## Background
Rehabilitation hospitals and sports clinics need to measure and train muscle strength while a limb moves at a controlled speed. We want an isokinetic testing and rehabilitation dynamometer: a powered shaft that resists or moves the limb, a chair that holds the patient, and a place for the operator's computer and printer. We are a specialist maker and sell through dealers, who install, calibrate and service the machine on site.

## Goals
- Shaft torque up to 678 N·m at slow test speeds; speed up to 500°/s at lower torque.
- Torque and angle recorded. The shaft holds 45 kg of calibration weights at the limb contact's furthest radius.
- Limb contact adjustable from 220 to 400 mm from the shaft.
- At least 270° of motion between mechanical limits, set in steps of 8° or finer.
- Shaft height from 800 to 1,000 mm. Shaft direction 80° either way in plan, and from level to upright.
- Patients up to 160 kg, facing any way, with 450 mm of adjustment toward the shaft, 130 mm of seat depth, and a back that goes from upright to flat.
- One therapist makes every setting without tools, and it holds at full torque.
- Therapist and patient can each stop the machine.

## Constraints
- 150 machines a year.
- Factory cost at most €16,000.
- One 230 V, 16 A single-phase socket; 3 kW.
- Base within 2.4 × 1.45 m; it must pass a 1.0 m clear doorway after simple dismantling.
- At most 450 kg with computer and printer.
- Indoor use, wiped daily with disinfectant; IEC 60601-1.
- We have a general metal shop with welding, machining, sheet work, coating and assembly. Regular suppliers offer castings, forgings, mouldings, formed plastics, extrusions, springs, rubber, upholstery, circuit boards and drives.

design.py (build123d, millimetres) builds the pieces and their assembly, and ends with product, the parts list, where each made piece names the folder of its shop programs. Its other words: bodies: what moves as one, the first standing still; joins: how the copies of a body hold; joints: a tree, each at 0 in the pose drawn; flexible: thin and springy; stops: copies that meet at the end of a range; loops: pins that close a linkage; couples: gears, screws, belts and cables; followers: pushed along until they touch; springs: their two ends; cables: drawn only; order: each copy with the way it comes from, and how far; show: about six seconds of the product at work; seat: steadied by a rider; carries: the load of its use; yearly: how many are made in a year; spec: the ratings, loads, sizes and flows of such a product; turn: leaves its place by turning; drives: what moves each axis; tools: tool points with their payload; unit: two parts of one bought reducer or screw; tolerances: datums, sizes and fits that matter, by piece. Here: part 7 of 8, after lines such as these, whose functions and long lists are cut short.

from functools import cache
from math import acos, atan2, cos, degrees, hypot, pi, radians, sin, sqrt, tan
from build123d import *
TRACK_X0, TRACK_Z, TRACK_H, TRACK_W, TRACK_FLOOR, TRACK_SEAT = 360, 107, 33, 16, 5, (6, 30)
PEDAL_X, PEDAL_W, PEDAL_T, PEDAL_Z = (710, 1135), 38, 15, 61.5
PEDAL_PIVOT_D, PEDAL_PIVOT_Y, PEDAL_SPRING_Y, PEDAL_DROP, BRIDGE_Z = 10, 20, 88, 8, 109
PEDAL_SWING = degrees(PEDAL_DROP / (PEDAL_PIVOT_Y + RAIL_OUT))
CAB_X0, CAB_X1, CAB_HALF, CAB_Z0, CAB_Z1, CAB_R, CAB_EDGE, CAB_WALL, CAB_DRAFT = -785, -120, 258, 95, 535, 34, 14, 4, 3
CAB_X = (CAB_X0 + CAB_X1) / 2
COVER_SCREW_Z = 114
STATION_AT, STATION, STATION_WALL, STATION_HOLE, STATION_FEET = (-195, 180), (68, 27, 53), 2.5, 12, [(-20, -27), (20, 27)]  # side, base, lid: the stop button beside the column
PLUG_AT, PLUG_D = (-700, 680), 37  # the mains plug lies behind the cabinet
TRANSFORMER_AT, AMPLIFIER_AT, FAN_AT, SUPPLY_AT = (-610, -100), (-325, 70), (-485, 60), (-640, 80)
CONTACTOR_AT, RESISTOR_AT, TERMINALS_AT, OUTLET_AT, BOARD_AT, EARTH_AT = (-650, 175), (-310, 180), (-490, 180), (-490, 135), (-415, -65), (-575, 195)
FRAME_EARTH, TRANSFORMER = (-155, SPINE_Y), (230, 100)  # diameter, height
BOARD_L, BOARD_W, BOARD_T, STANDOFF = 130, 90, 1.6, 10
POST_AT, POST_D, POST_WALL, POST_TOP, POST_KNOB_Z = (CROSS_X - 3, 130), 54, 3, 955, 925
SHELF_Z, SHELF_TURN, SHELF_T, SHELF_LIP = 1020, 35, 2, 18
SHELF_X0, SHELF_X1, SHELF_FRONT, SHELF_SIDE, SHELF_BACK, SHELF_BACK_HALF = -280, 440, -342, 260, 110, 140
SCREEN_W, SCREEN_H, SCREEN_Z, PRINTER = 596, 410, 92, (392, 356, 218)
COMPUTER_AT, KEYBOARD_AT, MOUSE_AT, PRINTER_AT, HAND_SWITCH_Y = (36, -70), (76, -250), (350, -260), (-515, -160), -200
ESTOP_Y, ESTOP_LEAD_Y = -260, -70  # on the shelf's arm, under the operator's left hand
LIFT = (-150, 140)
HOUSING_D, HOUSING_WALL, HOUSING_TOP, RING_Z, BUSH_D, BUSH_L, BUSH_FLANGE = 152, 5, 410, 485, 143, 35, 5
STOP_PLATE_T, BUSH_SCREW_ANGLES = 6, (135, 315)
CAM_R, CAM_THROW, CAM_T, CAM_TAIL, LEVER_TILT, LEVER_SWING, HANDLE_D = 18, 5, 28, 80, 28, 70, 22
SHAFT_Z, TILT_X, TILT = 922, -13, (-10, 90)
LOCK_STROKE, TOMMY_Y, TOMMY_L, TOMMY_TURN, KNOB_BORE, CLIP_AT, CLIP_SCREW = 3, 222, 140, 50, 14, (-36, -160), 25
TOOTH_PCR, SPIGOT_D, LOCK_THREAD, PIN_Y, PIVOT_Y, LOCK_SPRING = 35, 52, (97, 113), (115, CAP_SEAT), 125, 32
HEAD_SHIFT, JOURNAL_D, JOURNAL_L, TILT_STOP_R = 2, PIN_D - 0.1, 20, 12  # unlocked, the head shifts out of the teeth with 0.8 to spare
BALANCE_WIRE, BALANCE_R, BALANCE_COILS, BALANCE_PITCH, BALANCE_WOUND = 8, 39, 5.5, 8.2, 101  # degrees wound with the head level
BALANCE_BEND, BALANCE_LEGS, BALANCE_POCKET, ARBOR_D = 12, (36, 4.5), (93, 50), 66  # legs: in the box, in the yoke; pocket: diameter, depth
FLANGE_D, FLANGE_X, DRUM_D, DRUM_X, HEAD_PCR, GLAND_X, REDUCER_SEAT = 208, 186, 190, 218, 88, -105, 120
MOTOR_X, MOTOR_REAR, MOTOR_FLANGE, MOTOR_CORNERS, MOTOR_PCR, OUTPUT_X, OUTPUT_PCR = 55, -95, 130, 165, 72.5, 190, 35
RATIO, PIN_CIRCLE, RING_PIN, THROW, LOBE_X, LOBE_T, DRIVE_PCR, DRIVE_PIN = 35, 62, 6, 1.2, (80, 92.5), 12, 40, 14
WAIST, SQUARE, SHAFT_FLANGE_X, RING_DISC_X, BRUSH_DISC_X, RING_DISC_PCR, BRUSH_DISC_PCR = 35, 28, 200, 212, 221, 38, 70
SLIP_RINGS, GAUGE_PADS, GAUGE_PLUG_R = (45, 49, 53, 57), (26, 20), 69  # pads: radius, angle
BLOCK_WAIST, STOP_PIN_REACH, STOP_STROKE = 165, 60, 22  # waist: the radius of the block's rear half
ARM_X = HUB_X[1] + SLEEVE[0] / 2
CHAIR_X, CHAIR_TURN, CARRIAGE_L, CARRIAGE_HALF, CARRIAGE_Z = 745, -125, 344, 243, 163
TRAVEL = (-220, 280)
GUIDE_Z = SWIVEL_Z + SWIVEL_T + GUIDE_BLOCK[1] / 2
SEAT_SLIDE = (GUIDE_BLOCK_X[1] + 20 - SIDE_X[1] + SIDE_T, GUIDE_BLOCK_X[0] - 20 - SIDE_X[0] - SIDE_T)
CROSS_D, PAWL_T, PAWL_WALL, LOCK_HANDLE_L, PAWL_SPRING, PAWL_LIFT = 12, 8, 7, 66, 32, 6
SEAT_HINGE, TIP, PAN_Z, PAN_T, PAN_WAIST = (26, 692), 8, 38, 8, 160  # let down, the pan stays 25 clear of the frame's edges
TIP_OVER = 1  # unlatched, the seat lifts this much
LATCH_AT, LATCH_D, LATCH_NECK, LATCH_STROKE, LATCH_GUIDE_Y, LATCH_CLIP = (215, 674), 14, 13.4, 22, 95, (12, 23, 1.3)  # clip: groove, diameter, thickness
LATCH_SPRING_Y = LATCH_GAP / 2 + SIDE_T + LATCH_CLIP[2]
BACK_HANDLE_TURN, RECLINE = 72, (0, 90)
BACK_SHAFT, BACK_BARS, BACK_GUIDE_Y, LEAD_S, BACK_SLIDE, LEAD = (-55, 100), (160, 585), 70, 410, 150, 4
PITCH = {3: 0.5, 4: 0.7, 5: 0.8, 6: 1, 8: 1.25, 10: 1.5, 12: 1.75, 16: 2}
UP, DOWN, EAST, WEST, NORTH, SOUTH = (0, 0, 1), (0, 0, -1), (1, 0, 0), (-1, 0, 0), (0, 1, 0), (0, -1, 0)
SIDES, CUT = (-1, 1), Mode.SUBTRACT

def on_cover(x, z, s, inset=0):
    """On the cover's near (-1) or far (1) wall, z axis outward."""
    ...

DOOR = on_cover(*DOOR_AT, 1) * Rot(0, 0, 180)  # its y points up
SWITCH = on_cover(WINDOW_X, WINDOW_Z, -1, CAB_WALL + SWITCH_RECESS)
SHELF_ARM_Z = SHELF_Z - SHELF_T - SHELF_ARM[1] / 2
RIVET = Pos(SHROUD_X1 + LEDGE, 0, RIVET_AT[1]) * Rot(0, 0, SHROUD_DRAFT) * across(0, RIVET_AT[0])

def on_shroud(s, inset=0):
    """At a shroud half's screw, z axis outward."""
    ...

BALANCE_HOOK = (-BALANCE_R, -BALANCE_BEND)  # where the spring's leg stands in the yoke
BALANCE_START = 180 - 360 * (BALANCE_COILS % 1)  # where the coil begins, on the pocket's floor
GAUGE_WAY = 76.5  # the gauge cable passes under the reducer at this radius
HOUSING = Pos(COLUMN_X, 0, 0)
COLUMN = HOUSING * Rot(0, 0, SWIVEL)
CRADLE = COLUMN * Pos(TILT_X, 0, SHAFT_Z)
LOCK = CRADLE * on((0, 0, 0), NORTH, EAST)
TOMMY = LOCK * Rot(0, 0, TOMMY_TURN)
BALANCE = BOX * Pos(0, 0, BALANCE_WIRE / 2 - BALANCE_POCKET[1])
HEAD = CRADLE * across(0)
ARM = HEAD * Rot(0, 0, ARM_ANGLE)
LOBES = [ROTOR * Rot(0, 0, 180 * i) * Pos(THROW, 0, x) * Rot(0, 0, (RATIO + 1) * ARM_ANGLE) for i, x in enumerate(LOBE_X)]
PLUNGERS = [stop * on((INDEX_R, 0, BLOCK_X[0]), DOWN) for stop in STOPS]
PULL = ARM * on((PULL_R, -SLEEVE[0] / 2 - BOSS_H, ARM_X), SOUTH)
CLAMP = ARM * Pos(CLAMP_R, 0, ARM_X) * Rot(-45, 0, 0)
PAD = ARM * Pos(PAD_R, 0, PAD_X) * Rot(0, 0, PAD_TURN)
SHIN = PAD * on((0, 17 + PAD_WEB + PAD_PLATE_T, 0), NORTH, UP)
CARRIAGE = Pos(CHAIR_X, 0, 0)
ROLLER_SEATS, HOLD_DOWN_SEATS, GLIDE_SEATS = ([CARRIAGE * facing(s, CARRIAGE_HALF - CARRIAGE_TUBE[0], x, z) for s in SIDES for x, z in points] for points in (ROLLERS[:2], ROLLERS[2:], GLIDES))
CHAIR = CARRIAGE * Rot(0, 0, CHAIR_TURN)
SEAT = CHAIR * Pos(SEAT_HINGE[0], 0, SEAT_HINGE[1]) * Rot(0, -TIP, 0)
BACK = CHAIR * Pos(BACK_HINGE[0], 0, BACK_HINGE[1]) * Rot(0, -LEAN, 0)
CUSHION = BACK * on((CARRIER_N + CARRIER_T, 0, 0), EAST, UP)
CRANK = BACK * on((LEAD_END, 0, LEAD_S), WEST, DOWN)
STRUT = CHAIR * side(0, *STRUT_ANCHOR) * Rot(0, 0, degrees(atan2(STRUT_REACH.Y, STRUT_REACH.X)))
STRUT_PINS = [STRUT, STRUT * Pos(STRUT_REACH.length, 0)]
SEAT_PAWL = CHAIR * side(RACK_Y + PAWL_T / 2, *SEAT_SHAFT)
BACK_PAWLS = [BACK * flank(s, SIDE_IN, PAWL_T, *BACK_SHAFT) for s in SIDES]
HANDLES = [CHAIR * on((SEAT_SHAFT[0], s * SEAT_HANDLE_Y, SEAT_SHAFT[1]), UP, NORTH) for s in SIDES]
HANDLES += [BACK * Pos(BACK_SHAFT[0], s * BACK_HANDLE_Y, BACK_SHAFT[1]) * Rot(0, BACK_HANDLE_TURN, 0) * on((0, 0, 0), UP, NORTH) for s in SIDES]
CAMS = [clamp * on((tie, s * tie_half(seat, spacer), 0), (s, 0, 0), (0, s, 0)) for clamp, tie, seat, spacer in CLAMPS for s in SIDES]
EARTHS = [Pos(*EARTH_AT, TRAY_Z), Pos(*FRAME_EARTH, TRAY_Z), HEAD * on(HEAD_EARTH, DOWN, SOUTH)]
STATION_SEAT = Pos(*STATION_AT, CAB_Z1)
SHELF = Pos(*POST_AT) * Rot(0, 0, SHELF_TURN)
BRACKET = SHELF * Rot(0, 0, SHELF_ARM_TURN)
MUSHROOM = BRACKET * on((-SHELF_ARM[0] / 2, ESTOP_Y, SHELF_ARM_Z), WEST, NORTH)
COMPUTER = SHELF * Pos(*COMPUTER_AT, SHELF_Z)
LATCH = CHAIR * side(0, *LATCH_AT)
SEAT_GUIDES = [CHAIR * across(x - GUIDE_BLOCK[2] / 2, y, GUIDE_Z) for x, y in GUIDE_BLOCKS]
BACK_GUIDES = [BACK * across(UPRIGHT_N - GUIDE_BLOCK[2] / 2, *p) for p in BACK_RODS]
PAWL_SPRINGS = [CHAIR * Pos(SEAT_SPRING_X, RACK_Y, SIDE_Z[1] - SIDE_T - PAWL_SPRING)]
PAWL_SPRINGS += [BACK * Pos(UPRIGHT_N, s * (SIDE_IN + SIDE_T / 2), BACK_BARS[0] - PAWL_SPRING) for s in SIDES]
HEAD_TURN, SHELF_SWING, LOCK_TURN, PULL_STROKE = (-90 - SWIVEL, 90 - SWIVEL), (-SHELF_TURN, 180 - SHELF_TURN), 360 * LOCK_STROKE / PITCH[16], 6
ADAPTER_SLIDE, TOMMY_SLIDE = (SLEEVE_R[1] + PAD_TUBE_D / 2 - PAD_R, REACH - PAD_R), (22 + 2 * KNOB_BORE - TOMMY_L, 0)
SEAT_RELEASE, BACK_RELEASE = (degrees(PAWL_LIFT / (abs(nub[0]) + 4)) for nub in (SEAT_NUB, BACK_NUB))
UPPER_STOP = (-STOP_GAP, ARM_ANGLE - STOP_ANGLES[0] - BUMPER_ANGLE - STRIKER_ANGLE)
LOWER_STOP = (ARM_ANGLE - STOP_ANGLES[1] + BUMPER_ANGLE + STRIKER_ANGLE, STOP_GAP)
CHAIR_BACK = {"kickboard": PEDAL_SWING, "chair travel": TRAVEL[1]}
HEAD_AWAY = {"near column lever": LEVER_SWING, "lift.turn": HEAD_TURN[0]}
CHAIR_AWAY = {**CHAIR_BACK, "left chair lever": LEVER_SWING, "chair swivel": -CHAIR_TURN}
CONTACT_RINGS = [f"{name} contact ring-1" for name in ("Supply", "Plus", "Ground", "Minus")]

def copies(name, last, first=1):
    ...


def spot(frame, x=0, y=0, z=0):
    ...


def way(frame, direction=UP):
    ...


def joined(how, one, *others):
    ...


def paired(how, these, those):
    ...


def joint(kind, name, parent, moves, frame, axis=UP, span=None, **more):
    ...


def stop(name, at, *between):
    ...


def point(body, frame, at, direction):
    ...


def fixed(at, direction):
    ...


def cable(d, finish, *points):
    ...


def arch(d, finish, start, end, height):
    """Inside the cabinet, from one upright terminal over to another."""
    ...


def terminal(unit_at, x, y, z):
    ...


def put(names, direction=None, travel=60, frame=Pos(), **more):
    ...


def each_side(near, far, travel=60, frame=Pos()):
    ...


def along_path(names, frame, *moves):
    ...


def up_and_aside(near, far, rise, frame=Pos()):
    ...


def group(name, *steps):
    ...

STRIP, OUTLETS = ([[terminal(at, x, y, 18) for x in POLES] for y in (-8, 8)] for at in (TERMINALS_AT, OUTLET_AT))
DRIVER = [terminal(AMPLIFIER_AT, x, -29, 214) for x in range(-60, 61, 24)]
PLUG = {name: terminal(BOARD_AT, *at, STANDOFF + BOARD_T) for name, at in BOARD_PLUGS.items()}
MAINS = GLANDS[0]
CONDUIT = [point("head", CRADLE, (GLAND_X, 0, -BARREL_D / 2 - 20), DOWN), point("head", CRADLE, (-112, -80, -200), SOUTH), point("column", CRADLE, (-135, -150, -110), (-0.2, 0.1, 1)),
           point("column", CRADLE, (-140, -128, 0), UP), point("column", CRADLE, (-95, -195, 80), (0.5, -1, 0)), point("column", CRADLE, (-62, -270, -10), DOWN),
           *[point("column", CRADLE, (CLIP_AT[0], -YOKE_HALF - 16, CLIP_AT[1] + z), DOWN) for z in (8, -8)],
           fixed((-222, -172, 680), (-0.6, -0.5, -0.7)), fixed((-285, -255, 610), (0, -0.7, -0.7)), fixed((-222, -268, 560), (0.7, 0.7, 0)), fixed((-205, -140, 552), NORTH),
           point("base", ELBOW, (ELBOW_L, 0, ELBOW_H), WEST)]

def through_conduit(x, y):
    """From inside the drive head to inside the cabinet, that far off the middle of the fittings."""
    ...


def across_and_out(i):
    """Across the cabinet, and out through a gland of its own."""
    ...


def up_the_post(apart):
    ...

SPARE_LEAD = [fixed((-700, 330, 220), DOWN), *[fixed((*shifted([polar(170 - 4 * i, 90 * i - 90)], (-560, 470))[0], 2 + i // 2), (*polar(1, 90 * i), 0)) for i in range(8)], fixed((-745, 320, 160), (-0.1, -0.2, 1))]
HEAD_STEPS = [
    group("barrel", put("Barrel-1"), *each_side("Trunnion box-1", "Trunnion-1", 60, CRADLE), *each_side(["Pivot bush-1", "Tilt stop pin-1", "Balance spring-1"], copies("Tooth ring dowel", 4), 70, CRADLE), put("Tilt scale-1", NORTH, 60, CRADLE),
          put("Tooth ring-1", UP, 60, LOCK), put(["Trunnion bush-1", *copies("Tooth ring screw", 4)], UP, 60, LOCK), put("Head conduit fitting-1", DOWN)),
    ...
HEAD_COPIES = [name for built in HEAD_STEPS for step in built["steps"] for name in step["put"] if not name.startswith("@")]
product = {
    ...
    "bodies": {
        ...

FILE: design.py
        "second disc": ["Cycloidal disc-2"],
        "arm": ["Reducer slow shaft-1", "Torque shaft-1", *copies("Torque shaft screw", 8), *copies("Torque shaft dowel", 4), *copies("Strain gauge", 4),
            *copies("Ring standoff", 4), "Ring disc-1", *CONTACT_RINGS, *copies("Ring disc screw", 4), "Arm hub-1", "Hub screw-1", "Arm sleeve-1", "Sleeve cuff-1", "Striker-1",
            "Pull boss-1", "Clamp boss-1", "Axis dot-1", "Pull pin body-1"],
        "pull pin": ["Pull pin-1"],
        "clamp screw": ["Clamp screw-1"],
        "adapter": ["Adapter bar-1", *copies("Adapter cap", 2), "Pad tube-1", "Pad collar-1", "Snap button-1"],
        "pad": ["Pad sleeve-1", "Pad web-1", "Pad plate-1", "Shin pad-1", "Shin loop-1", "Shin strap-1", "Shin hook tape-1", "Strap clamp-1", *copies("Strap clamp screw", 2)],
        "upper stop": ["Stop ring-1", "Stop block-1", *copies("Cheek screw", 2), *copies("Stop bumper", 2), "Stop pin body-1"],
        "lower stop": ["Stop ring-2", "Stop block-2", *copies("Cheek screw", 4, 3), *copies("Stop bumper", 4, 3), "Stop pin body-2"],
        "upper stop pin": ["Stop pin-1"],
        "lower stop pin": ["Stop pin-2"],
        "carriage": ["Carriage plate-1", *copies("Carriage tube", 2), "Catch-1", *copies("Carriage cap", 4), *copies("Cam follower", 4), *copies("Roller spacer", 4),
            *copies("Eccentric follower", 4), *copies("Eccentric spacer", 4), *copies("Side glide", 4), *copies("Glide lock nut", 4),
            *copies("Roller nut", 8), "Pedestal flange-1", "Pedestal-1", "Pedestal hub-1", *copies("Pedestal bolt", 6), *copies("Spindle bush", 2), "Swivel band-1"],
        "back frame": [*copies("Guide block", 8, 5), *copies("Guide bush", 8, 5), *copies("Pawl spring", 3, 2), *copies("Pawl stop screw", 3, 2), *copies("Back lug", 2),
            *copies("Upright", 2), *copies("Upright cap", 4), "Lower cross bar-1", "Upper cross bar-1", "Nut plate-1", *copies("Side rail", 2), *copies("Recline pin", 2),
            *copies("Recline scale", 2), *copies("Back guide bolt", 8), "Lead nut-1", *copies("Lead nut screw", 4), "Back lever-1"],
        "strut tube": ["Back strut tube-1"],
        "strut rod": ["Back strut rod-1", "Strut pin-2", "Strut nut-2"],
        "seat": [*copies("Knob nut", 5, 3), *copies("Star knob", 5, 3), *copies("Pivot lock nut", 2), "Seat pan-1", *copies("Seat lug", 2), "Seat tongue-1", *copies("Seat pivot", 2),
            *copies("Receiver bracket", 2), *copies("Side receiver", 2), "Front receiver-1", "Seat board-1", "Seat foam-1", "Seat cover-1", *copies("Seat screw", 6),
            "Restraint post-1", "Restraint cap-1", "Restraint arm-1", "Restraint rod-1", "Restraint knob-1", "Leg roller-1", *copies("Strap loop", 3), "Thigh strap-1", "Thigh hook tape-1"],
        "seat frame": [*copies("Side plate", 2), "Front plate-1", "Rear plate-1", "Seat bridge-1", "Shaft bracket-1", "Right grip-1", "Left grip-1", *copies("Grip sleeve", 2),
            *copies("Seat rod", 2), *copies("Seat rod screw", 4), *copies("Seat scale", 2), "Pawl spring-1", "Pawl stop screw-1", "Latch ledge-1",
            *copies("Latch lug", 3), *copies("Seat buffer", 2), "Latch spring-1", *copies("Back pivot", 2), *copies("Back pivot nut", 2),
            *copies("Back pivot washer", 2), *copies("Strut lug", 2), "Strut pin-1", "Strut nut-1"],
        "seat pawl": ["Seat pawl-1", "Seat shaft-1", "Seat pawl pin-1", *copies("Lock handle", 2), *copies("Handle pin", 2)],
        "back pawl": [*copies("Back pawl pin", 2), *copies("Lock handle", 4, 3), *copies("Handle pin", 4, 3), *copies("Back pawl", 2), "Back shaft-1"],
        "seat latch": ["Latch rod-1", *copies("Latch clip", 2), "Latch knob-1"],
        "back": ["Carrier-1", *copies("Belt tab", 2), *copies("Back rod", 4), *copies("Back rod screw", 4), *copies("Rod stop washer", 4), *copies("Rod stop screw", 4),
            "Back board-1", "Back foam-1", "Back cover-1", "Headrest board-1", "Headrest foam-1", "Headrest cover-1", *copies("Back screw", 8), *copies("Lap belt", 2),
            *copies("Belt screw", 2), *copies("Belt anchor", 4), "Buckle-1", *copies("Shoulder strap", 2), *copies("Strap screw", 2), *copies("Strap washer", 2),
            *copies("Hip strap", 2), *copies("Chest strap", 2), *copies("Strap adjuster", 4), *copies("Adjuster cam", 4)],
        "crank": ["Lead screw-1", "Lead screw washer-1", "Lead screw nut-1", "Crank-1", "Crank screw-1"],
        "shelf": ["Shelf pivot-1", "Shelf stop pin-1", "Shelf arm-1", "Shelf-1", *copies("Shelf arm cap", 2), "Patient switch-1", "Computer-1", "Screen bezel-1", "Screen-1", "Keyboard-1",
            "Mouse-1", "Emergency stop-1", "Stop nut-1", "Lead grommet-1"],
    },
    # Screws and pressed dowels go in with medium thread locker, unless they have a lock nut or are turned by hand.
    "joins": [
        *joined("weld", "Near rail tube-1", "Bulkhead-1", *copies("Rail rib", 3), *copies("Spring bridge", 2), "Track seat-1"),
        *joined("weld", "Far rail tube-1", "Bulkhead-1", *copies("Rail rib", 3), *copies("Spring bridge", 2), "Track seat-2"),
        *joined("weld", "Column deck-1", "Bulkhead-1", *copies("Spine", 2), *copies("Skirt", 2), *copies("Shroud post", 2)),
        *joined("weld", "Spine-1", "Bulkhead-1", "Spring seat-1", "Inner cross tube-1"),
        *joined("weld", "Spine-2", "Bulkhead-1", "Spring seat-1", "Inner cross tube-1"),
        *joined("weld", "Inner cross tube-1", *copies("Side tube", 2)),
        *joined("weld", "Outer cross tube-1", *copies("Side tube", 2), *copies("Spigot", 2), "Post-1"),
        *paired("weld", copies("Foot nut", 4), [*copies("Side tube", 2), "Near outrigger-1", "Far outrigger-1"]),
        *paired("weld", copies("Knob nut", 5), ["Post-1", "Socket-1", "Front receiver-1", *copies("Side receiver", 2)]),
        *paired("press", copies("Spigot nut", 4) + copies("Frame nut", 4), sorted(2 * copies("Spigot", 2)) + 2 * copies("Side tube", 2)),  # their necks are upset behind the wall
        *joined("press", "Tray-1", *copies("Unit nut", 14), *copies("Board nut", 4), *copies("Cover nut", 2)),
        *paired("press", copies("Outrigger cap", 2), ["Near outrigger-1", "Far outrigger-1"]),
        *joined("glue", "Deck-1", *copies("Grip patch", 8), *copies("Grip dot", 7), "Travel scale-1"),
        *joined("glue", "Kickboard-1", "Tread-1"),
        *joined("weld", "Lock strip-1", "Kickboard-1", *copies("Pedal arm", 2)),
        *joined("rests", "Cabinet cover-1", "Printer-1"),
        *joined("glue", "Cabinet cover-1", "Switch bracket-1"),
        *joined("press", "Cabinet cover-1", *copies("Door nut", 6)),  # their necks are upset behind the wall
        *joined("weld", "Housing tube-1", "Housing flange-1", *copies("Housing side bar", 2), "Housing back bar-1"),
        *joined("weld", "Housing ring-1", *copies("Housing side bar", 2), "Housing back bar-1"),
        *paired("press", copies("Column bush", 2), ["Housing tube-1", "Housing ring-1"]),
        *joined("glue", "Column collar-1", "Collar lining-1"),
        *paired("weld", copies("Lock lever", 4), copies("Lock cam", 4)),
        *joined("glue", "Near shroud-1", "Front panel-1", "Shroud lap-1", "Swivel scale-1"),
        *joined("press", "Shroud lap-1", "Shroud rivet-1"),  # its pin spreads the shank
        *joined("glue", "Far shroud-1", "Swivel scale-2"),
        *joined("weld", "Column-1", "Top plate-1"),
        *joined("glue", "Column-1", "Column scale-1"),
        *joined("press", "Yoke-1", *copies("Lock dowel", 4)),
        *joined("glue", "Yoke-1", "Tilt lining-1"),
        *joined("press", "Tommy bar-1", *copies("Ball knob", 2)),
        *joined("weld", "Barrel-1", "Trunnion box-1", "Trunnion-1"),
        *joined("press", "Trunnion box-1", "Pivot bush-1", "Tilt stop pin-1"),
        *joined("press", "Trunnion-1", *copies("Tooth ring dowel", 4)),
        *joined("press", "Tooth ring-1", "Trunnion bush-1"),
        *joined("glue", "Reducer case-1", *copies("Head dowel", 2)),  # anaerobic retaining compound
        *joined("glue", "Trunnion-1", "Tilt scale-1"),
        *joined("press", "Stop disc-1", "Dust seal-1"),
        *joined("solder", "Brush disc-1", *copies("Brush", 8)),
        *joined("solder", "Ring disc-1", *CONTACT_RINGS),
        *joined("press", "Motor rotor-1", "Encoder disc-1"),  # by the set screw in the bought disc's hub
        *joined("glue", "Reducer slow shaft-1", *copies("Torque shaft dowel", 4)),  # anaerobic retaining compound
        *joined("glue", "Torque shaft-1", *copies("Strain gauge", 4)),
        *joined("weld", "Arm sleeve-1", "Arm hub-1", "Sleeve cuff-1", "Pull boss-1", "Clamp boss-1"),
        *joined("weld", "Sleeve cuff-1", "Striker-1"),
        *joined("clamp", "Torque shaft-1", "Arm hub-1"),
        *joined("glue", "Arm sleeve-1", "Axis dot-1"),
        *joined("press", "Adapter bar-1", *copies("Adapter cap", 2)),
        *joined("weld", "Pad collar-1", "Adapter bar-1", "Pad tube-1"),
        *joined("weld", "Pad web-1", "Pad sleeve-1", "Pad plate-1"),
        *joined("weld", "Pad plate-1", "Shin loop-1"),
        *joined("glue", "Shin pad-1", "Pad plate-1"),
        *paired("sew", ["Shin hook tape-1", "Thigh hook tape-1"], ["Shin strap-1", "Thigh strap-1"]),
        *joined("weld", "Carriage plate-1", *copies("Carriage tube", 2)),
        *joined("weld", "Carriage tube-1", "Catch-1"),
        *paired("press", copies("Carriage cap", 4), 2 * copies("Carriage tube", 2)),
        *joined("weld", "Pedestal-1", "Pedestal flange-1", "Pedestal hub-1"),
        *joined("press", "Pedestal hub-1", *copies("Spindle bush", 2)),
        *joined("glue", "Pedestal-1", "Swivel band-1"),
        *joined("weld", "Swivel plate-1", "Socket plate-1", "Seat rack-1"),
        *joined("weld", "Socket plate-1", "Socket-1", "Collar stud-1"),
        *joined("weld", "Chair collar-1", *copies("Chair ear", 2)),
        *joined("glue", "Chair collar-1", "Chair lining-1"),
        *paired("press", copies("Guide bush", 8), copies("Guide block", 8)),
        *joined("weld", "Side plate-1", "Front plate-1", "Rear plate-1", "Seat bridge-1", "Right grip-1"),
        *joined("weld", "Side plate-2", "Front plate-1", "Rear plate-1", "Seat bridge-1", "Left grip-1"),
        *joined("weld", "Front plate-1", "Shaft bracket-1", "Latch ledge-1", *copies("Latch lug", 3)),
        *joined("weld", "Latch ledge-1", *copies("Latch lug", 2)),
        *paired("press", copies("Grip sleeve", 2), ["Right grip-1", "Left grip-1"]),
        *paired("glue", copies("Seat scale", 2), copies("Side plate", 2)),
        *joined("press", "Latch rod-1", "Latch knob-1"),
        *joined("snap", "Latch rod-1", *copies("Latch clip", 2)),
        *joined("press", "Seat shaft-1", "Seat pawl pin-1", *copies("Handle pin", 2)),
        *joined("press", "Back shaft-1", *copies("Back pawl pin", 2), *copies("Handle pin", 4, 3)),
        *joined("weld", "Seat bridge-1", *copies("Strut lug", 2)),
        *joined("weld", "Back lever-1", "Lower cross bar-1", "Nut plate-1"),
        *joined("weld", "Seat pan-1", *copies("Seat lug", 2), "Seat tongue-1", *copies("Receiver bracket", 2), "Front receiver-1"),
        *paired("weld", copies("Side receiver", 2), copies("Receiver bracket", 2)),
        *paired("weld", copies("Strap loop", 3), ["Seat pan-1", *copies("Receiver bracket", 2)]),
        *joined("tie", "Thigh strap-1", "Strap loop-1"),  # each webbing is wound round the bar of its eye and box-stitched to itself
        *paired("tie", copies("Hip strap", 2) + copies("Shoulder strap", 2), copies("Belt anchor", 4)),
        *joined("glue", "Seat foam-1", "Seat board-1", "Seat cover-1"),
        *joined("weld", "Restraint post-1", "Restraint arm-1"),
        *joined("press", "Restraint post-1", "Restraint cap-1"),
        *joined("press", "Restraint rod-1", "Leg roller-1"),
        *joined("weld", "Upright-1", "Back lug-1", "Lower cross bar-1", "Upper cross bar-1", "Nut plate-1", "Side rail-1"),
        *joined("weld", "Upright-2", "Back lug-2", "Lower cross bar-1", "Upper cross bar-1", "Nut plate-1", "Side rail-2"),
        *paired("press", copies("Upright cap", 4), 2 * copies("Upright", 2)),
        *paired("press", copies("Recline pin", 2), copies("Back lug", 2)),
        *paired("glue", copies("Recline scale", 2), copies("Back lug", 2)),
        *joined("weld", "Carrier-1", *copies("Belt tab", 2)),
        *joined("glue", "Back foam-1", "Back board-1", "Back cover-1"),
        *joined("glue", "Headrest foam-1", "Headrest board-1", "Headrest cover-1"),
        *paired("sew", copies("Chest strap", 2), copies("Lap belt", 2)),
        *paired("tie", copies("Lap belt", 2) + copies("Shoulder strap", 2), copies("Strap adjuster", 4)),
        *paired("tie", copies("Hip strap", 2) + copies("Chest strap", 2), copies("Strap adjuster", 4)),  # laced round the bar; they run when the cam is lifted
        *joined("weld", "Shelf arm-1", "Shelf pivot-1", "Shelf-1"),
        *joined("press", "Shelf pivot-1", "Shelf stop pin-1"),
        *joined("press", "Shelf arm-1", *copies("Shelf arm cap", 2)),
        *joined("glue", "Shelf arm-1", "Patient switch-1"),  # its holder is stuck on, and the switch lifts out of it
        *joined("rests", "Shelf-1", "Computer-1", "Keyboard-1", "Mouse-1"),
    ],
    "joints": [
        joint("turn-slide", "lift", "base", "column", HOUSING, UP, {"slide": LIFT, "turn": HEAD_TURN}, after={**CHAIR_AWAY, "near column lever": LEVER_SWING}, holds_by=["Collar lining-1", "Column-1"]),
        joint("turn-slide", "tilt", "column", "head", CRADLE, SOUTH, {"slide": (0, HEAD_SHIFT), "turn": TILT}, after={**CHAIR_BACK, "tilt lock screw": LOCK_TURN, "tilt.slide": HEAD_SHIFT}, holds_by=["Lock ring-1", "Tooth ring-1"]),
        joint("hinge", "shaft", "head", "arm", HEAD),  # all round without the stop blocks; between them, 300 degrees at most
        joint("hinge", "rotor", "head", "rotor", HEAD),
        joint("hinge", "first disc", "rotor", "first disc", LOBES[0]),
        joint("hinge", "second disc", "rotor", "second disc", LOBES[1]),
        joint("slide", "adapter", "arm", "adapter", ARM * Pos(0, 0, ARM_X), EAST, ADAPTER_SLIDE, after={**CHAIR_BACK, "pull pin": PULL_STROKE, "clamp screw": 180}, comes_out=True, holds_by=["Clamp screw-1", "Adapter bar-1"]),
        joint("slide", "pull pin", "arm", "pull pin", PULL, UP, (0, PULL_STROKE), holds_by=["Pull pin-1", "Pull pin body-1"]),
        joint("screw", "clamp screw", "arm", "clamp screw", CLAMP, UP, (0, 14 * 360), pitch=PITCH[10], after=CHAIR_BACK, comes_out=True),
        joint("hinge", "pad", "adapter", "pad", PAD, slack=True),
        joint("hinge", "upper stop", "head", "upper stop", HEAD, UP, UPPER_STOP, after={**CHAIR_BACK, "upper stop pin": STOP_STROKE}, holds_by=["Stop pin-1", "Stop disc-1"]),
        joint("hinge", "lower stop", "head", "lower stop", HEAD, UP, LOWER_STOP, after={**CHAIR_BACK, "lower stop pin": STOP_STROKE}, holds_by=["Stop pin-2", "Stop disc-1"]),
        joint("slide", "upper stop pin", "upper stop", "upper stop pin", PLUNGERS[0], UP, (0, STOP_STROKE), holds_by=["Stop pin-1", "Stop pin body-1"]),
        joint("slide", "lower stop pin", "lower stop", "lower stop pin", PLUNGERS[1], UP, (0, STOP_STROKE), holds_by=["Stop pin-2", "Stop pin body-2"]),
        joint("screw", "tilt lock screw", "head", "lock screw", LOCK, UP, (0, LOCK_TURN), pitch=PITCH[16]),
        joint("slide", "tommy bar", "lock screw", "tommy bar", TOMMY * Pos(0, 0, TOMMY_Y), EAST, TOMMY_SLIDE, holds_by="hand"),
        joint("hinge", "near column lever", "base", "near column lever", CAMS[0], UP, (0, LEVER_SWING), holds_by="hand"),
        joint("hinge", "far column lever", "base", "far column lever", CAMS[1], UP, (0, LEVER_SWING), holds_by="hand"),
        joint("hinge", "kickboard", "base", "kickboard", Pos(PEDAL_X[0], PEDAL_PIVOT_Y, PEDAL_Z), EAST, (0, PEDAL_SWING)),
        joint("slide", "chair travel", "base", "carriage", Pos(CHAIR_X, 0, TRACK_Z), EAST, TRAVEL, after={"kickboard": PEDAL_SWING, **HEAD_AWAY, "left chair lever": LEVER_SWING, "chair swivel": -90 - CHAIR_TURN}, holds_by=["Catch-1", "Lock strip-1"]),
        joint("hinge", "chair swivel", "carriage", "swivel", CARRIAGE, after={**CHAIR_BACK, "left chair lever": LEVER_SWING}, holds_by=["Chair lining-1", "Pedestal-1"]),
        joint("hinge", "left chair lever", "swivel", "left chair lever", CAMS[2], UP, (0, LEVER_SWING), holds_by="hand"),
        joint("hinge", "right chair lever", "swivel", "right chair lever", CAMS[3], UP, (0, LEVER_SWING), holds_by="hand"),
        joint("slide", "seat slide", "swivel", "seat frame", CHAIR * Pos(0, 0, GUIDE_Z), EAST, SEAT_SLIDE, after={**CHAIR_BACK, "seat lock": SEAT_RELEASE}, holds_by=["Seat pawl-1", "Seat rack-1"]),
        joint("hinge", "seat lock", "seat frame", "seat pawl", SEAT_PAWL, DOWN, (0, SEAT_RELEASE)),
        joint("hinge", "seat tip", "seat frame", "seat", SEAT, SOUTH, (-TIP, TIP_OVER), after={**CHAIR_BACK, "seat latch": LATCH_STROKE}, holds_by=["Latch rod-1", "Seat tongue-1"]),
        joint("slide", "seat latch", "seat frame", "seat latch", LATCH, UP, (0, LATCH_STROKE)),
        joint("hinge", "recline", "seat frame", "back frame", BACK, SOUTH, RECLINE, after={"recline lock": BACK_RELEASE}, holds_by=["Back pawl-1", "Side plate-1"]),
        joint("hinge", "recline lock", "back frame", "back pawl", BACK_PAWLS[0], UP, (0, BACK_RELEASE)),
        joint("hinge", "strut swing", "seat frame", "strut tube", STRUT),
        joint("slide", "strut stroke", "strut tube", "strut rod", STRUT, EAST),
        joint("slide", "back slide", "back frame", "back", BACK * Pos(0, 0, LEAD_S), EAST, (0, BACK_SLIDE)),
        joint("hinge", "crank", "back", "crank", CRANK, UP, (0, 360 * BACK_SLIDE / LEAD), holds_by=["Lead screw-1", "Lead nut-1"]),
        joint("hinge", "shelf swivel", "base", "shelf", SHELF, UP, SHELF_SWING, after={**CHAIR_BACK, "near column lever": LEVER_SWING, "lift.slide": LIFT[0]}, holds_by=["Star knob-1", "Shelf pivot-1"], lifts_off=True),
    ],
    # The tilt lock has no play: before coating, each of its rings is screwed to its mate and the dowel holes are reamed H7 through both. The pair is marked beside one dowel, and stays together.
    "tolerances": {"together": [["Yoke", "Lock ring"], ["Trunnion", "Tooth ring"]]},
    "stops": [
        stop("lift.slide", LIFT[0], "Stop plate-1", "Lift buffer-1"), stop("lift.slide", LIFT[1], "Stop plate-1", "Column bush-1"),
        *[stop("lift.turn", end, "Stop plate-1", "Swivel key-1") for end in HEAD_TURN],
        *[stop("tilt.turn", end, "Pivot cap-1", "Tilt stop pin-1") for end in TILT], stop("tilt.slide", 0, "Tooth ring-1", "Lock ring-1"), stop("tilt.slide", HEAD_SHIFT, "Trunnion box-1", "Tilt lining-1"),
        stop("tilt lock screw", LOCK_TURN, "Lock screw-1", "Lock cap-1"),
        *[stop("tommy bar", end, knob, "Lock screw-1") for end, knob in zip(TOMMY_SLIDE[::-1], copies("Ball knob", 2))],
        *[stop("chair travel", end, roller, screw) for end, roller, screw in zip(TRAVEL, ("Eccentric follower-3", "Eccentric follower-2"), ("Travel stop screw-3", "Travel stop screw-2"))],
        stop("seat slide", SEAT_SLIDE[0], "Front plate-1", "Guide block-2"), stop("seat slide", SEAT_SLIDE[1], "Rear plate-1", "Guide block-1"),
        *[stop("recline", end, "Recline pin-1", "Side plate-1") for end in RECLINE],
        stop("back slide", 0, "Carrier-1", "Lower cross bar-1"), stop("back slide", BACK_SLIDE, "Rod stop washer-1", "Guide block-5"),
        stop("seat tip", -TIP, "Seat pan-1", "Seat buffer-1"), stop("seat tip", TIP_OVER, "Seat tongue-1", "Latch ledge-1"),
        stop("seat latch", 0, "Latch clip-1", "Latch lug-2"), stop("seat latch", LATCH_STROKE, "Latch clip-2", "Side plate-1"),
        *[stop("shelf swivel", end, "Shelf stop pin-1", "Post-1") for end in SHELF_SWING],
    ],
    "loops": [{"between": ["strut rod", "back frame"], "at": spot(STRUT_PINS[1]), "axis": way(STRUT)}],

    "couples": [
        {"follows": "rotor", "drive": "shaft", "ratio": -RATIO, "between": ["Reducer fast shaft-1", "Reducer slow shaft-1"], "unit": True},
        {"follows": "first disc", "drive": "shaft", "ratio": RATIO + 1, "between": ["Cycloidal disc-1", "Reducer slow shaft-1"], "unit": True},
        {"follows": "second disc", "drive": "shaft", "ratio": RATIO + 1, "between": ["Cycloidal disc-2", "Reducer slow shaft-1"], "unit": True},
        {"follows": "back slide", "drive": "crank", "ratio": LEAD / 360, "between": ["Lead nut-1", "Lead screw-1"], "unit": True},
    ],
    "followers": [{"joint": "tilt.slide", "between": ["Lock screw-1", "Lock pin-1"], "toward": 1}],
    "springs": [
        {"copy": "Lock spring-1", "from": ["head", spot(LOCK, z=LOCK_THREAD[1])], "to": ["column", spot(LOCK, z=LOCK_THREAD[1] + LOCK_SPRING)]},
        {"copy": "Latch spring-1", "from": ["seat latch", spot(LATCH, z=LATCH_SPRING_Y)], "to": ["seat frame", spot(LATCH, z=LATCH_GUIDE_Y)]},
        {"copy": "Balance spring-1", "from": ["head", spot(BALANCE * Rot(0, 0, BALANCE_START), BALANCE_R, -BALANCE_LEGS[0])],
         "to": ["column", spot(BALANCE, *BALANCE_HOOK, BALANCE_COILS * BALANCE_PITCH + BALANCE_BEND + BALANCE_LEGS[1])]},
        *[{"copy": name, "from": ["kickboard", [x, PEDAL_SPRING_Y, PEDAL_Z + PEDAL_T / 2]], "to": ["base", [x, PEDAL_SPRING_Y, BRIDGE_Z]]} for name, x in zip(copies("Pedal spring", 2), PEDAL_X)],
        *[{"copy": name, "from": [pawl, spot(place)], "to": [frame, spot(place, z=PAWL_SPRING)]}
          for name, place, pawl, frame in zip(copies("Pawl spring", 3), PAWL_SPRINGS, ("seat pawl", "back pawl", "back pawl"), ("seat frame", "back frame", "back frame"))],
    ],
    "drives": [{"joint": "shaft", "by": ["Motor stator-1", "Motor rotor-1"], "rated": 243, "peak": 693, "speed": 514, "brake": False}],
    "tools": [{"on": "Pad tube-1", "at": spot(PAD), "payload_kg": 45}],  # the calibration weights
    "carries": [{"on": ["Seat cover-1"], "newtons": 1600}],
    "spec": {"grams": 341000,
             "volts": 230, "watts": 3000, "loads": [{"joint": "shaft", "newton_metres": 678}]},
    # Rails. 230 V 16 A: mains cord, fused terminal strip, main switch, isolation transformer (3 kVA, 13 A), contactor, servo amplifier (2.8 kW at the rated point; peaks last a stroke).
    # The computer and the printer hang on the transformer too, through the outlet strip and its 6.3 A fuse: the machine has one mains cord. The serial link is isolated on the control board.
    # 24 V 2.1 A: power supply to the control board, which feeds the contactor's coil and the fan, and makes 5 V 0.2 A for the encoder and 3.3 V for its processor and the gauge bridge.
    # Motor: servo amplifier (12 A rated, 36 A peak, with braking resistor), 4 x 2.5 mm2 through the conduit, with its earth; its Hall sensors and thermistor have a screened cable beside it.
    # Encoder and gauge bridge: control board inputs, screened cables through the conduit; the bridge's four wires cross the shaft on hard-gold contact rings, two brushes on each.
    # Angle: the operator sets the joint's zero at the start of each test; the amplifier's Hall sensors check the encoder, and its fault line opens the board's relay.
    # Earth: from the terminal strip to the tray, the outlet strip, the base frame and the drive head, each on a bared screw.
    # The mushroom buttons, beside the column and on the shelf's arm, and the patient switch: in series with the board's relay and the contactor's coil. Each cuts the amplifier's supply and, by the auxiliary contact, its torque;
    # its dynamic brake then shorts the motor, so that the arm stops within some degrees and sinks only slowly. There is no holding brake, which would trap the limb.
    # Plugs on the control board: supply JST VH 2, contactor Micro-Fit 2, fan JST PH 2; JST XH for the computer (3), gauge (4), encoder (5), amplifier (6), and the two stop loops (2), which lie in series and may change places.
    "cables": [
        cable(26, "black", *CONDUIT),
        cable(9, "orange", point("head", HEAD, (0, 48, MOTOR_REAR - 13), DOWN), point("head", HEAD, (-42, 25, -150), (-0.5, -1, 0)), point("head", HEAD, (-42, -40, -125), (0.5, -1, 0.3)),
              *through_conduit(-4.5, 0), fixed(DRIVER[2], DOWN)),
        cable(5, "blue", point("head", HEAD, (48, 0, MOTOR_REAR - 13), DOWN), point("head", HEAD, (46, -25, -145), SOUTH), point("head", HEAD, (25, -50, -112), (-1, -0.5, 0.5)), *through_conduit(3, 5.5), fixed(DRIVER[3], DOWN)),
        cable(3.5, "green", point("head", EARTHS[2], (14, 0, 4), UP), point("head", HEAD, (-50, -52, -40), (0.3, -0.2, -1)), point("head", HEAD, (-22, -62, GLAND_X + 5), (1, -0.5, -0.3)),
              *through_conduit(-2.5, 7), fixed((-470, 170, 400), (-1, 0.3, -1)), point("base", EARTHS[0], (14, 0, 4), DOWN)),
        cable(5, "white", point("head", HEAD, (0, 0, MOTOR_REAR - 43), DOWN), point("head", HEAD, (2, -26, MOTOR_REAR - 64), SOUTH), *through_conduit(3, -5.5), fixed(PLUG["encoder"], DOWN)),
        cable(4, "grey", point("head", HEAD, (0, -GAUGE_PLUG_R, BRUSH_DISC_X - BOARD_T), DOWN), point("head", HEAD, (0, -GAUGE_WAY, OUTPUT_X + 2), DOWN), point("head", HEAD, (0, -GAUGE_WAY, 30), DOWN),
              point("head", HEAD, (0, -73, GLAND_X + 25), DOWN), *through_conduit(6, 0), fixed(PLUG["gauge"], DOWN)),
        *[cable(0.8, "red", point("arm", ARM * Rot(0, 0, 90 * i + GAUGE_PADS[1]), (WAIST / 2 + 0.5, 0, SHAFT_FLANGE_X + 6), EAST), point("arm", ARM * Rot(0, 0, 90 * i + GAUGE_PADS[1]), (GAUGE_PADS[0], 0, RING_DISC_X), UP)) for i in range(4)],
        cable(10, "black", fixed((*PLUG_AT, PLUG_D / 2), SOUTH), fixed((PLUG_AT[0] - 30, 560, 5), SOUTH), point("base", MAINS, (0, 0, 30), DOWN), point("base", MAINS, (0, 0, -14), DOWN), fixed((-600, 205, 215), EAST), fixed(STRIP[1][2], DOWN)),
        arch(3.5, "green", STRIP[1][0], terminal(EARTH_AT, 14, 0, 4), 160),
        arch(3.5, "green", STRIP[1][0], OUTLETS[1][0], 140),
        cable(3.5, "green", fixed(STRIP[1][0], UP), fixed((-430, 222, 170), EAST), fixed((-190, 205, 170), (1, -1, 0)), point("base", EARTHS[1], (14, 0, 4), DOWN)),
        cable(8, "black", fixed(STRIP[0][2], UP), fixed((-455, 0, 380), (0.3, -1, 0.3)), point("base", SWITCH, (-5, 0, -42), UP)),
        cable(8, "black", point("base", SWITCH, (5, 0, -42), DOWN), fixed((-450, -100, 310), (-1, 0, -1)), fixed(terminal(TRANSFORMER_AT, 90, 0, TRANSFORMER[1]), DOWN)),
        arch(8, "black", terminal(TRANSFORMER_AT, 0, 90, TRANSFORMER[1]), terminal(CONTACTOR_AT, -29, 0, 60), 270),
        arch(8, "black", terminal(CONTACTOR_AT, 29, 8, 60), DRIVER[0], 390),
        arch(4, "yellow", terminal(CONTACTOR_AT, 29, 17, 60), DRIVER[1], 410),
        arch(5, "black", terminal(TRANSFORMER_AT, -54, 72, TRANSFORMER[1]), terminal(SUPPLY_AT, -35, -34, 16), 240),
        arch(6, "black", terminal(TRANSFORMER_AT, 54, 72, TRANSFORMER[1]), OUTLETS[0][2], 250),
        cable(6, "white", fixed(DRIVER[5], UP), fixed((-225, 110, 340), (0.1, 1, 0)), fixed((-205, 180, 170), DOWN), fixed(terminal(RESISTOR_AT, 69, 0, 14), WEST)),
        arch(4, "red", terminal(SUPPLY_AT, 35, -34, 16), PLUG["supply"], 230),
        cable(4, "blue", fixed(PLUG["contactor"], UP), fixed((-520, 60, 240), (-1, 1, 0)), fixed(terminal(CONTACTOR_AT, 29, -12, 60), DOWN)),
        *[arch(1.4, colour, tuple(Vector(PLUG["fan"]) + Vector(k, 0)), terminal(FAN_AT, 34 + k, k - 34, 25), 160) for colour, k in (("red", -1), ("black", 1))],
        cable(6, "grey", fixed(PLUG["amplifier"], UP), fixed((-345, -5, 365), (1, 0.6, 0)), fixed(DRIVER[4], DOWN)),
        cable(4, "black", fixed(PLUG["stop"], UP), fixed((-350, -25, 330), (0.4, 0.2, 1)), *[point("base", STATION_SEAT, (-2, 0, z), UP) for z in (-40, STATION[2] - 30)]),
        cable(4, "black", fixed(PLUG["computer"], UP), *across_and_out(3), up_the_post(-3), point("shelf", SHELF, (40, SHELF_BACK + 25, SHELF_Z), UP), point("shelf", COMPUTER, (90, 50, SCREEN_Z + 110), SOUTH)),
        cable(4, "black", *[point("base", STATION_SEAT, (2, 0, z), DOWN) for z in (STATION[2] - 30, -40)], *across_and_out(4), up_the_post(4),
              *[point("shelf", BRACKET, (0, ESTOP_LEAD_Y, SHELF_ARM_Z - drop), UP) for drop in (45, 25)], point("shelf", MUSHROOM, (0, 0, -42), EAST)),
        cable(4, "black", fixed(PLUG["patient"], UP), *across_and_out(5), *SPARE_LEAD, up_the_post(11), fixed((POST_AT[0] + 130, POST_AT[1] + 40, 830), (0.4, -1, 0.3)),
              point("shelf", BRACKET, (0, HAND_SWITCH_Y + 20, SHELF_ARM_Z - 60), SOUTH)),
        cable(6, "black", fixed(OUTLETS[1][2], UP), *across_and_out(1), fixed((-765, 310, 380), UP), up_the_post(-14), point("shelf", SHELF, (0, SHELF_BACK + 25, SHELF_Z), UP), point("shelf", COMPUTER, (-90, 50, SCREEN_Z + 110), SOUTH)),
        cable(6, "black", fixed(OUTLETS[1][2], UP), *across_and_out(2), fixed((PRINTER_AT[0] - 130, 310, 470), UP), fixed((PRINTER_AT[0] - 130, PRINTER_AT[1] + PRINTER[1], CAB_Z1 + 50), SOUTH)),
    ],
    "order": [
        # Base weldment
        put("Near rail tube-1"), put([*copies("Rail rib", 3), *copies("Spring bridge", 2)], NORTH), put("Far rail tube-1", NORTH), *each_side("Track seat-1", "Track seat-2"), put("Bulkhead-1", WEST), put(copies("Spine", 2), WEST), put("Spring seat-1", DOWN),
        put("Column deck-1", UP), put(copies("Shroud post", 2), UP), put("Inner cross tube-1", WEST), *each_side("Side tube-1", "Side tube-2"), put(copies("Skirt", 2), DOWN, 120), put("Outer cross tube-1", WEST),
        *each_side("Spigot-1", "Spigot-2", 100), put("Post-1", UP), put("Knob nut-1", NORTH), put(copies("Spigot nut", 4), EAST), put(copies("Frame nut", 4), UP),
        *each_side("Near outrigger-1", "Far outrigger-1", 200), put(copies("Foot nut", 4), DOWN),
        put(copies("Outrigger screw", 4), EAST), *each_side("Outrigger cap-1", "Outrigger cap-2"),
        # Tracks, deck, carriage and kickboard
        put(copies("Upper spring peg", 2), UP), put(copies("Pedal spring", 2), DOWN, 80), *each_side("Track-1", "Track-2"), *each_side([*copies("Track screw", 7), "Travel stop screw-1"], [*copies("Track screw", 14, 8), "Travel stop screw-3"]),
        put("Deck-1", UP), put(copies("Deck screw", 8), UP), put([*copies("Grip patch", 8), *copies("Grip dot", 7)], UP), put("Travel scale-1", SOUTH),
        *[group(f"glide {i}", put(f"Side glide-{i}"), put(f"Glide lock nut-{i}", DOWN, 40, seat)) for i, seat in enumerate(GLIDE_SEATS, 1)],
        group("carriage", put("Carriage plate-1"), put(copies("Carriage tube", 2), DOWN), put("Catch-1", DOWN),
              *[along_path(f"@glide {i}", Pos(), (0, s * 19.5, 0), (k * 120, 0, 0)) for i, (s, k) in enumerate([(s, k) for s in SIDES for k in SIDES], 1)],
              *[put([f"{name}-{i}", f"{name}-{i + 2}"], way, 90) for name, first in (("Roller spacer", 1), ("Roller nut", 1), ("Eccentric spacer", 1), ("Roller nut", 5)) for i, way in ((first, WEST), (first + 1, EAST))],
              put([*copies("Cam follower", 2), *copies("Eccentric follower", 2)], NORTH), put([*copies("Cam follower", 4, 3), *copies("Eccentric follower", 4, 3)], SOUTH)),
        # The eccentrics and glides are set and locked on the track, and the tubes are plugged after that
        put("@carriage", EAST, 700), put(copies("Carriage cap", 2), WEST), put(copies("Carriage cap", 4, 3), EAST),
        group("kickboard", put("Kickboard-1"), put("Lock strip-1", NORTH), put(copies("Pedal arm", 2), NORTH), put("Tread-1", UP)), put("@kickboard", SOUTH, 400),
        *[along_path(name, Pos(), (-s * 60, 0, 0), (0, 0, -80)) for name, s in zip(copies("Pedal pivot", 2), SIDES)], put(copies("Lower spring peg", 2), DOWN),
        *each_side("Travel stop screw-2", "Travel stop screw-4"), put("End plate-1", EAST), put("Foot bar-1", EAST), put([*copies("End screw", 2), *copies("Foot bar screw", 2)], EAST), put(copies("Foot lock nut", 6), DOWN), put(copies("Levelling foot", 6), DOWN),
        # Electrics and cabinet
        group("tray", put("Tray-1"), put([*copies("Unit nut", 14), *copies("Board nut", 4)], DOWN), *[put(name, DOWN, 30, on_cover(CAB_X, COVER_SCREW_Z, s)) for name, s in zip(copies("Cover nut", 2), SIDES)],
              put(["Transformer-1", "Servo amplifier-1", "Power supply-1", "Contactor-1", "Braking resistor-1", "Terminal strip-1", *copies("Terminal insert", 5), "Outlet strip-1", *copies("Outlet insert", 5), "Fan-1", "Earth tag-1", *copies("Board standoff", 4)], UP),
              put("Control board-1", UP), put(["Transformer bolt-1", *copies("Amplifier screw", 4), *copies("Unit screw", 10), *copies("Fan screw", 4), "Earth screw-1", *copies("Board screw", 4)], UP, 240), put(["Transformer nut-1", *copies("Tray nut", 5)], DOWN)),
        put("@tray", UP), put([*copies("Tray screw", 4), "Earth tag-2"], UP), put("Earth screw-2", UP),
        group("cover", put("Cabinet cover-1"), put([*copies("Door nut", 6), "Mains gland-1", *copies("Cord gland", 2), *copies("Lead gland", 3)], UP, 60, DOOR), put(["Mains gland nut-1", *copies("Gland nut", 5)], DOWN, 60, DOOR),
              put(["Conduit elbow-1", "Stop station base-1"], UP), put(copies("Stop station screw", 2), UP), put(["Conduit nut-1", *copies("Stop station washer", 2)], DOWN), put(copies("Stop station nut", 2), DOWN),
              put(["Stop station lid-1", "Stop station button-1"], UP),
              put("Switch bracket-1", DOWN, 60, SWITCH), put("Main switch-1", UP, 60, SWITCH), put("Switch nut-1", DOWN, 60, SWITCH)),
        put("@cover", UP, 460), put("Cover screw-1", UP, 60, on_cover(CAB_X, COVER_SCREW_Z, -1)), put("Cover screw-2", UP, 60, on_cover(CAB_X, COVER_SCREW_Z, 1)),
        # Column
        group("housing", put("Housing flange-1"), put("Housing tube-1", UP), *each_side("Housing side bar-1", "Housing side bar-2"), put("Housing back bar-1", WEST), put("Housing ring-1", UP)),
        group("column tube", put("Column-1"), put("Top plate-1", UP), put("Column scale-1", EAST, 60, COLUMN)),
        group("column collar", put("Column collar-1"), put("Collar lining-1", UP, 80), *each_side("Clamp rocker-1", "Clamp rocker-2"), *each_side("Column spacer-5", "Column spacer-6"),
              *each_side("Rocker screw-1", "Rocker screw-2", 140), *each_side("Rocker nut-2", "Rocker nut-1")),  # the nuts are set on a plug of the column's size, so that the rockers stand square when the collar grips
        group("column", put("@housing"), along_path("Column bush-1", HOUSING, (0, 0, BUSH_L + 1), (200, 0, 0)), put("Column bush-2", UP),
              *[put([f"Bush screw-{i}", f"Bush screw-{i + 2}"], EAST, 30, Rot(0, 0, angle)) for i, angle in enumerate(BUSH_SCREW_ANGLES, 1)], put("@column collar", EAST, 200), put(copies("Column collar screw", 2), WEST),
              put("Swivel key-1", DOWN, 260), put(copies("Key screw", 3), WEST), put("@column tube", UP, 320), put("Stop plate-1", DOWN, 200), put(copies("Stop plate screw", 4), DOWN, 200),
              put(["Gas spring tube-1", "Gas spring rod-1"], DOWN, 660)),
        put("Lift buffer-1", UP, 140), put("@column", UP, 160), *up_and_aside(["Housing bolt-1", "Housing bolt-3"], ["Housing bolt-2", "Housing bolt-4"], 25), put("Gas spring nut-1", DOWN),
        group("near shroud", put("Near shroud-1"), put("Shroud lap-1", NORTH), put("Swivel scale-1", UP)), group("far shroud", put("Far shroud-1"), put("Swivel scale-2", UP)),
        *each_side("@near shroud", "@far shroud", 200), put("Shroud screw-1", UP, 60, on_shroud(-1)), put("Shroud screw-2", UP, 60, on_shroud(1)), put("Front panel-1", EAST), put("Shroud rivet-1", UP, 30, RIVET),
        *[group(f"lever {i}", put(f"Lock cam-{i}"), put(f"Lock lever-{i}", SOUTH, 60, cam * Rot(0, 0, LEVER_TILT)), put(f"Cam pin-{i}", UP, 60, cam)) for i, cam in enumerate(CAMS, 1)],
        group("column tie", put("@lever 1"), put("Column tie rod-1", SOUTH, 240), put("Column spacer-1", NORTH, 220), put("Clamp washer-1", NORTH, 220), put("Column spacer-3", NORTH, 220)),
        put("@column tie", SOUTH, 300), put("Column spacer-4", NORTH, 120), put("Clamp washer-2", NORTH, 120), put("Column spacer-2", NORTH, 120), put("@lever 2", NORTH, 100), put("Tie rod nut-1", NORTH),  # the rod is turned into its nut with a key
        # Drive head, on the bench
        *HEAD_STEPS,
        # Yoke and tilt lock
        put("Yoke-1", UP), put(copies("Yoke bolt", 4), UP), put("Tilt lining-1", NORTH, 20, CRADLE),
        # The head is hung nose up, where its balance spring is slack; its own weight winds the spring before the pivot cap goes in.
        along_path("@head", CRADLE, (0, 15.5, 0), (0, 0, 300)), put("Pivot cap-1", SOUTH, 60, CRADLE), put(copies("Pivot cap screw", 6), SOUTH, 60, CRADLE),
        put("Lock ring-1", UP, 160, aside={name: way(CRADLE, (0, -HEAD_SHIFT, 0)) for name in HEAD_COPIES}), put("Lock spring-1", UP, 90, LOCK), put(["Lock pin-1", *copies("Lock dowel", 4)], UP, 90, LOCK),
        put("Lock screw-1", UP, 90, LOCK), put("Lock cap-1", UP, 90, LOCK), put(copies("Lock cap screw", 8), UP, 80, LOCK), put("Tommy bar-1", EAST, 100, TOMMY), put("Ball knob-1", WEST, 60, TOMMY), put("Ball knob-2", EAST, 60, TOMMY),
        put("Conduit clip-1", SOUTH, 60, CRADLE), put("Clip screw-1", SOUTH, 60, CRADLE),
        # Knee adapter
        group("pad", put("Pad sleeve-1"), put("Pad web-1", NORTH, 60, PAD), put("Pad plate-1", UP, 60, SHIN), put("Shin loop-1", EAST, 60, SHIN), put("Shin pad-1", UP, 60, SHIN),
              put("Shin strap-1", in_place="threaded"), put("Shin hook tape-1", in_place="threaded"), along_path("Strap clamp-1", SHIN, (0, 0, -3), (0, 120, 0)), put(copies("Strap clamp screw", 2), DOWN, 60, SHIN)),
        group("adapter", put("Adapter bar-1"), put("Pad collar-1", UP, 60, ARM), put("Pad tube-1", UP, 90, ARM), put("Adapter cap-1", WEST, 60, ARM), put("Adapter cap-2", EAST, 60, ARM), put("@pad", UP, 220, ARM), put("Snap button-1", UP, 80, ARM)),
        put("@adapter", EAST, 240, ARM), put(["Pull pin body-1", "Pull pin-1"], UP, 60, PULL), put("Clamp screw-1", UP, 40, CLAMP),
        # Pedestal and swivel
        group("chair collar", put("Chair collar-1"), put(copies("Chair ear", 2), WEST, 60, CHAIR), put("Chair lining-1", UP, 160)),
        group("chair tie", put("@lever 3"), put("Chair tie rod-1", NORTH, 150, CHAIR), put("Chair spacer-1", SOUTH, 130, CHAIR), put("Clamp washer-3", SOUTH, 130, CHAIR)),
        group("swivel plate", put("Swivel plate-1"), put("Socket plate-1", DOWN), put(["Socket-1", "Collar stud-1"], EAST, 60, CHAIR), put("Knob nut-2", UP, 40), put("Seat rack-1", UP), put("Spindle-1", DOWN, 200), put(copies("Spindle bolt", 6), UP),
              along_path("@chair collar", CHAIR, (-12, 0, 0), (0, 0, -200))),
        *[group(f"guide {i}", put(f"Guide block-{i}"), put(f"Guide bush-{i}", UP, 60, place)) for i, place in enumerate(SEAT_GUIDES + BACK_GUIDES, 1)],
        group("pedestal", put("Pedestal flange-1"), put("Pedestal-1", UP), put("Pedestal hub-1", UP, 150), put("Spindle bush-1", UP), put("Spindle bush-2", DOWN, 360), put("Swivel band-1", UP, 280),
              put("@swivel plate", UP, 200), put("Spindle washer-1", DOWN, 320), put("Spindle screw-1", DOWN, 320),
              put("@chair tie", NORTH, 150, CHAIR), put("Clamp washer-4", SOUTH, 60, CHAIR), put("Chair spacer-2", SOUTH, 60, CHAIR), put("@lever 4", SOUTH, 60, CHAIR), put("Tie rod nut-2", SOUTH, 60, CHAIR),
              *each_side(["Swivel pointer-1", "Seat pointer-1"], ["Swivel pointer-2", "Seat pointer-2"], 40, CHAIR),
              *each_side(["Swivel pointer screw-1", "Seat pointer screw-1"], ["Swivel pointer screw-2", "Seat pointer screw-2"], 40, CHAIR),
              *[put(f"@guide {i}", UP) for i in range(1, 5)], *up_and_aside(copies("Seat guide bolt", 4), copies("Seat guide bolt", 8, 5), -30, CHAIR), put(copies("Seat rod", 2), EAST, 320, CHAIR), put("Star knob-2", UP, 30)),
        put("@pedestal", UP), *up_and_aside(copies("Pedestal bolt", 6, 4), copies("Pedestal bolt", 3), 25),
        # Seat frame and seat
        group("seat frame", put("Side plate-1"), put(["Front plate-1", "Rear plate-1", "Seat bridge-1"], NORTH, 60, CHAIR), put("Side plate-2", NORTH, 60, CHAIR), put(["Shaft bracket-1", *copies("Latch lug", 3)], UP), put("Latch ledge-1", UP), put(copies("Strut lug", 2), DOWN), *each_side("Right grip-1", "Left grip-1", 60, CHAIR),
              put(copies("Grip sleeve", 2), EAST, 140, CHAIR), *each_side("Seat scale-1", "Seat scale-2", 60, CHAIR), put(copies("Seat buffer", 2), UP)),
        put("@seat frame", UP, 100), put(copies("Seat rod screw", 2), WEST, 60, CHAIR), put(copies("Seat rod screw", 4, 3), EAST, 60, CHAIR),
        along_path("Seat pawl-1", CHAIR, (0, -30, 0), (77, 0, 0), (0, 0, 120)), put("Seat shaft-1", NORTH, 440, CHAIR), put("Seat pawl pin-1", UP), put("Pawl spring-1", SOUTH, 40, CHAIR), put("Pawl stop screw-1", UP),
        put(["Back strut tube-1", "Back strut rod-1"], WEST, 320, CHAIR), along_path("Strut pin-1", CHAIR, (0, -40, 0), (-60, 0, 0), (0, 0, 100)), along_path("Strut nut-1", CHAIR, (0, 20, 0), (-60, 0, 0), (0, 0, 100)),
        *each_side("Lock handle-1", "Lock handle-2", 30, CHAIR), put(copies("Handle pin", 2), SOUTH, 30, HANDLES[0]),
        group("seat cushion", put("Seat board-1"), put("Seat foam-1", UP, 60, SEAT), put("Seat cover-1", UP, 80, SEAT)),
        group("seat", put("Seat pan-1"), put([*copies("Seat lug", 2), "Seat tongue-1", "Front receiver-1"], DOWN), *each_side("Receiver bracket-1", "Receiver bracket-2", 60, SEAT),
              put(copies("Side receiver", 2), DOWN, 60, SEAT),
              put("Knob nut-3", WEST, 60, CHAIR), put(copies("Knob nut", 5, 4), DOWN, 60, SEAT), put(copies("Strap loop", 3), UP, 60, SEAT), put("@seat cushion", UP, 60, SEAT), put("Thigh strap-1", in_place="threaded"),
              put("Thigh hook tape-1", in_place="threaded"), put(copies("Seat screw", 6), DOWN, 60, SEAT), put(copies("Star knob", 5, 4), DOWN, 60, SEAT)),
        along_path("@seat", CHAIR, (-16, 0, 0), (0, 0, 200)), *each_side("Seat pivot-1", "Seat pivot-2", 40, CHAIR), *each_side("Pivot lock nut-2", "Pivot lock nut-1", 20, CHAIR),
        put("Latch spring-1", DOWN, 80), put("Latch rod-1", UP, 240, LATCH), put(copies("Latch clip", 2), DOWN, 80), put("Latch knob-1", UP, 40, LATCH),
        group("restraint", put("Restraint post-1"), put("Restraint arm-1", EAST, 60, CHAIR), put("Restraint cap-1", DOWN), put("Restraint rod-1", DOWN), put("Leg roller-1", NORTH, 180, CHAIR), put("Restraint knob-1", EAST, 60, CHAIR)),
        put("@restraint", DOWN, 120), put("Star knob-3", WEST, 40, CHAIR),
        # Back. The rods' screws are drawn tight with the carrier wound home, so that each rod centres in its bush
        group("back cushion", put("Back board-1"), put("Back foam-1", UP, 60, CUSHION), put("Back cover-1", UP, 90, CUSHION)),
        group("headrest", put("Headrest board-1"), put("Headrest foam-1", UP, 60, CUSHION), put("Headrest cover-1", UP, 90, CUSHION)),
        group("carrier", put("Carrier-1"), *each_side("Belt tab-1", "Belt tab-2", 60, BACK), put(copies("Back rod", 4), WEST, 60, BACK), put(copies("Back rod screw", 4), EAST, 60, BACK)),
